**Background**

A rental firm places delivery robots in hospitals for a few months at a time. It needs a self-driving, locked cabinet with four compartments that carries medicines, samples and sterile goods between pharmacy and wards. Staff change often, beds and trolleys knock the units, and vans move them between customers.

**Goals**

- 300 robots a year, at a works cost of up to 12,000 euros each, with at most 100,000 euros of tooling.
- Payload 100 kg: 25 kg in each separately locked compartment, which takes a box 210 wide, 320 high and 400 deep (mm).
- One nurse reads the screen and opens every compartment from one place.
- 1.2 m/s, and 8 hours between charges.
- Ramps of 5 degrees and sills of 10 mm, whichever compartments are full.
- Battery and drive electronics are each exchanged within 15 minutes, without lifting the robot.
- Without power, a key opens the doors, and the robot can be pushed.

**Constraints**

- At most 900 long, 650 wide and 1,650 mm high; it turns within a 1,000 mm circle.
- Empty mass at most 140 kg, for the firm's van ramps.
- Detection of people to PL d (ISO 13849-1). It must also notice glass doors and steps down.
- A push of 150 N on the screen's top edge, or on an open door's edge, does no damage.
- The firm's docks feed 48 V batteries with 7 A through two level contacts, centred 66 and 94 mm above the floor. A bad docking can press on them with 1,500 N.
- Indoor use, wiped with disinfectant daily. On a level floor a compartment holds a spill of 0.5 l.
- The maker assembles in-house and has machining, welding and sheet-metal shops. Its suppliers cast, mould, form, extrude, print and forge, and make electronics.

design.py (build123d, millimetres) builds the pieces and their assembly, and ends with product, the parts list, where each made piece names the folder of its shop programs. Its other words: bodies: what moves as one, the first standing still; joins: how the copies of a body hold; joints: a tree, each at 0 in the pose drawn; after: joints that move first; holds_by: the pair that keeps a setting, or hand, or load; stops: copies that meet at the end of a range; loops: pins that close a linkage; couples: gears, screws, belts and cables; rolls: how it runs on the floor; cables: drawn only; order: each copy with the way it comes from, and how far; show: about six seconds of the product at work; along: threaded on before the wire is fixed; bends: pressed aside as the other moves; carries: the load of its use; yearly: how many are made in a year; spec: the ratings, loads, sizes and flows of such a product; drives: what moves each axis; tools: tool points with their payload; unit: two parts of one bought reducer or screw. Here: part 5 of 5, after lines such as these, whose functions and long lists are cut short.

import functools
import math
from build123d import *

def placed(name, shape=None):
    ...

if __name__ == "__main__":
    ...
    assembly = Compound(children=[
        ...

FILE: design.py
        *placed("Cap screw"),  # Cap screw
        *placed("Castor bolt"),  # Castor bolt
        *placed("Lidar screw"),  # Lidar screw
        *placed("Lidar bracket screw"),  # Lidar bracket screw
        *placed("Strap screw"),  # Strap screw
        *placed("Tray screw"),  # Tray screw
        *placed("End bracket screw"),  # End bracket screw
        *placed("Bumper rail screw"),  # Bumper rail screw
        *placed("Channel foot screw"),  # Channel foot screw
        *placed("Channel top screw"),  # Channel top screw
        *placed("Driver screw"),  # Driver screw
        *placed("Plug bracket screw"),  # Plug bracket screw
        *placed("Relay bracket screw"),  # Relay bracket screw
        *placed("DIN rail screw"),  # DIN rail screw
        *placed("Converter screw"),  # Converter screw
        *placed("Board screw"),  # Board screw
        *placed("Camera screw"),  # Camera screw
        *placed("Block screw"),  # Block screw
        *placed("Contact screw"),  # Contact screw
        *placed("Terminal screw"),  # Terminal screw
        *placed("Switch screw"),  # Switch screw
        *placed("Cover screw"),  # Cover screw
        *placed("Cross rail bolt"),  # Cross rail bolt
        *placed("Long rail bolt"),  # Long rail bolt
        *placed("Hinge bolt"),  # Hinge bolt
        *placed("Stop pin"),  # Stop pin
        *placed("Cabinet bolt"),  # Cabinet bolt
        *placed("Top deck bolt"),  # Top deck bolt
        *placed("Top deck nut"),  # Top deck nut
        *placed("Bin screw"),  # Bin screw
        *placed("Cleat screw"),  # Cleat screw
        *placed("Lid bolt"),  # Lid bolt
        *placed("Face screw"),  # Face screw
        *placed("Latch screw"),  # Latch screw
        *placed("Latch nut"),  # Latch nut
        *placed("Rib screw"),  # Rib screw
        *placed("Strike screw"),  # Strike screw
        *placed("Skin pin"),  # Skin pin
        *placed("Skin screw"),  # Skin screw
        *placed("Side pin"),  # Side pin
        *placed("Side screw"),  # Side screw
        *placed("Sill screw"),  # Sill screw
        *placed("Hood screw"),  # Hood screw
        *placed("Computer screw"),  # Computer screw
        *placed("Fan screw"),  # Fan screw
        *placed("Speaker screw"),  # Speaker screw
        *placed("Lid post screw"),  # Lid post screw
        *placed("Lid screw"),  # Lid screw
        *placed("Foot screw"),  # Foot screw
        *placed("Display screw"),  # Display screw
        *placed("Bezel screw"),  # Bezel screw
    ])
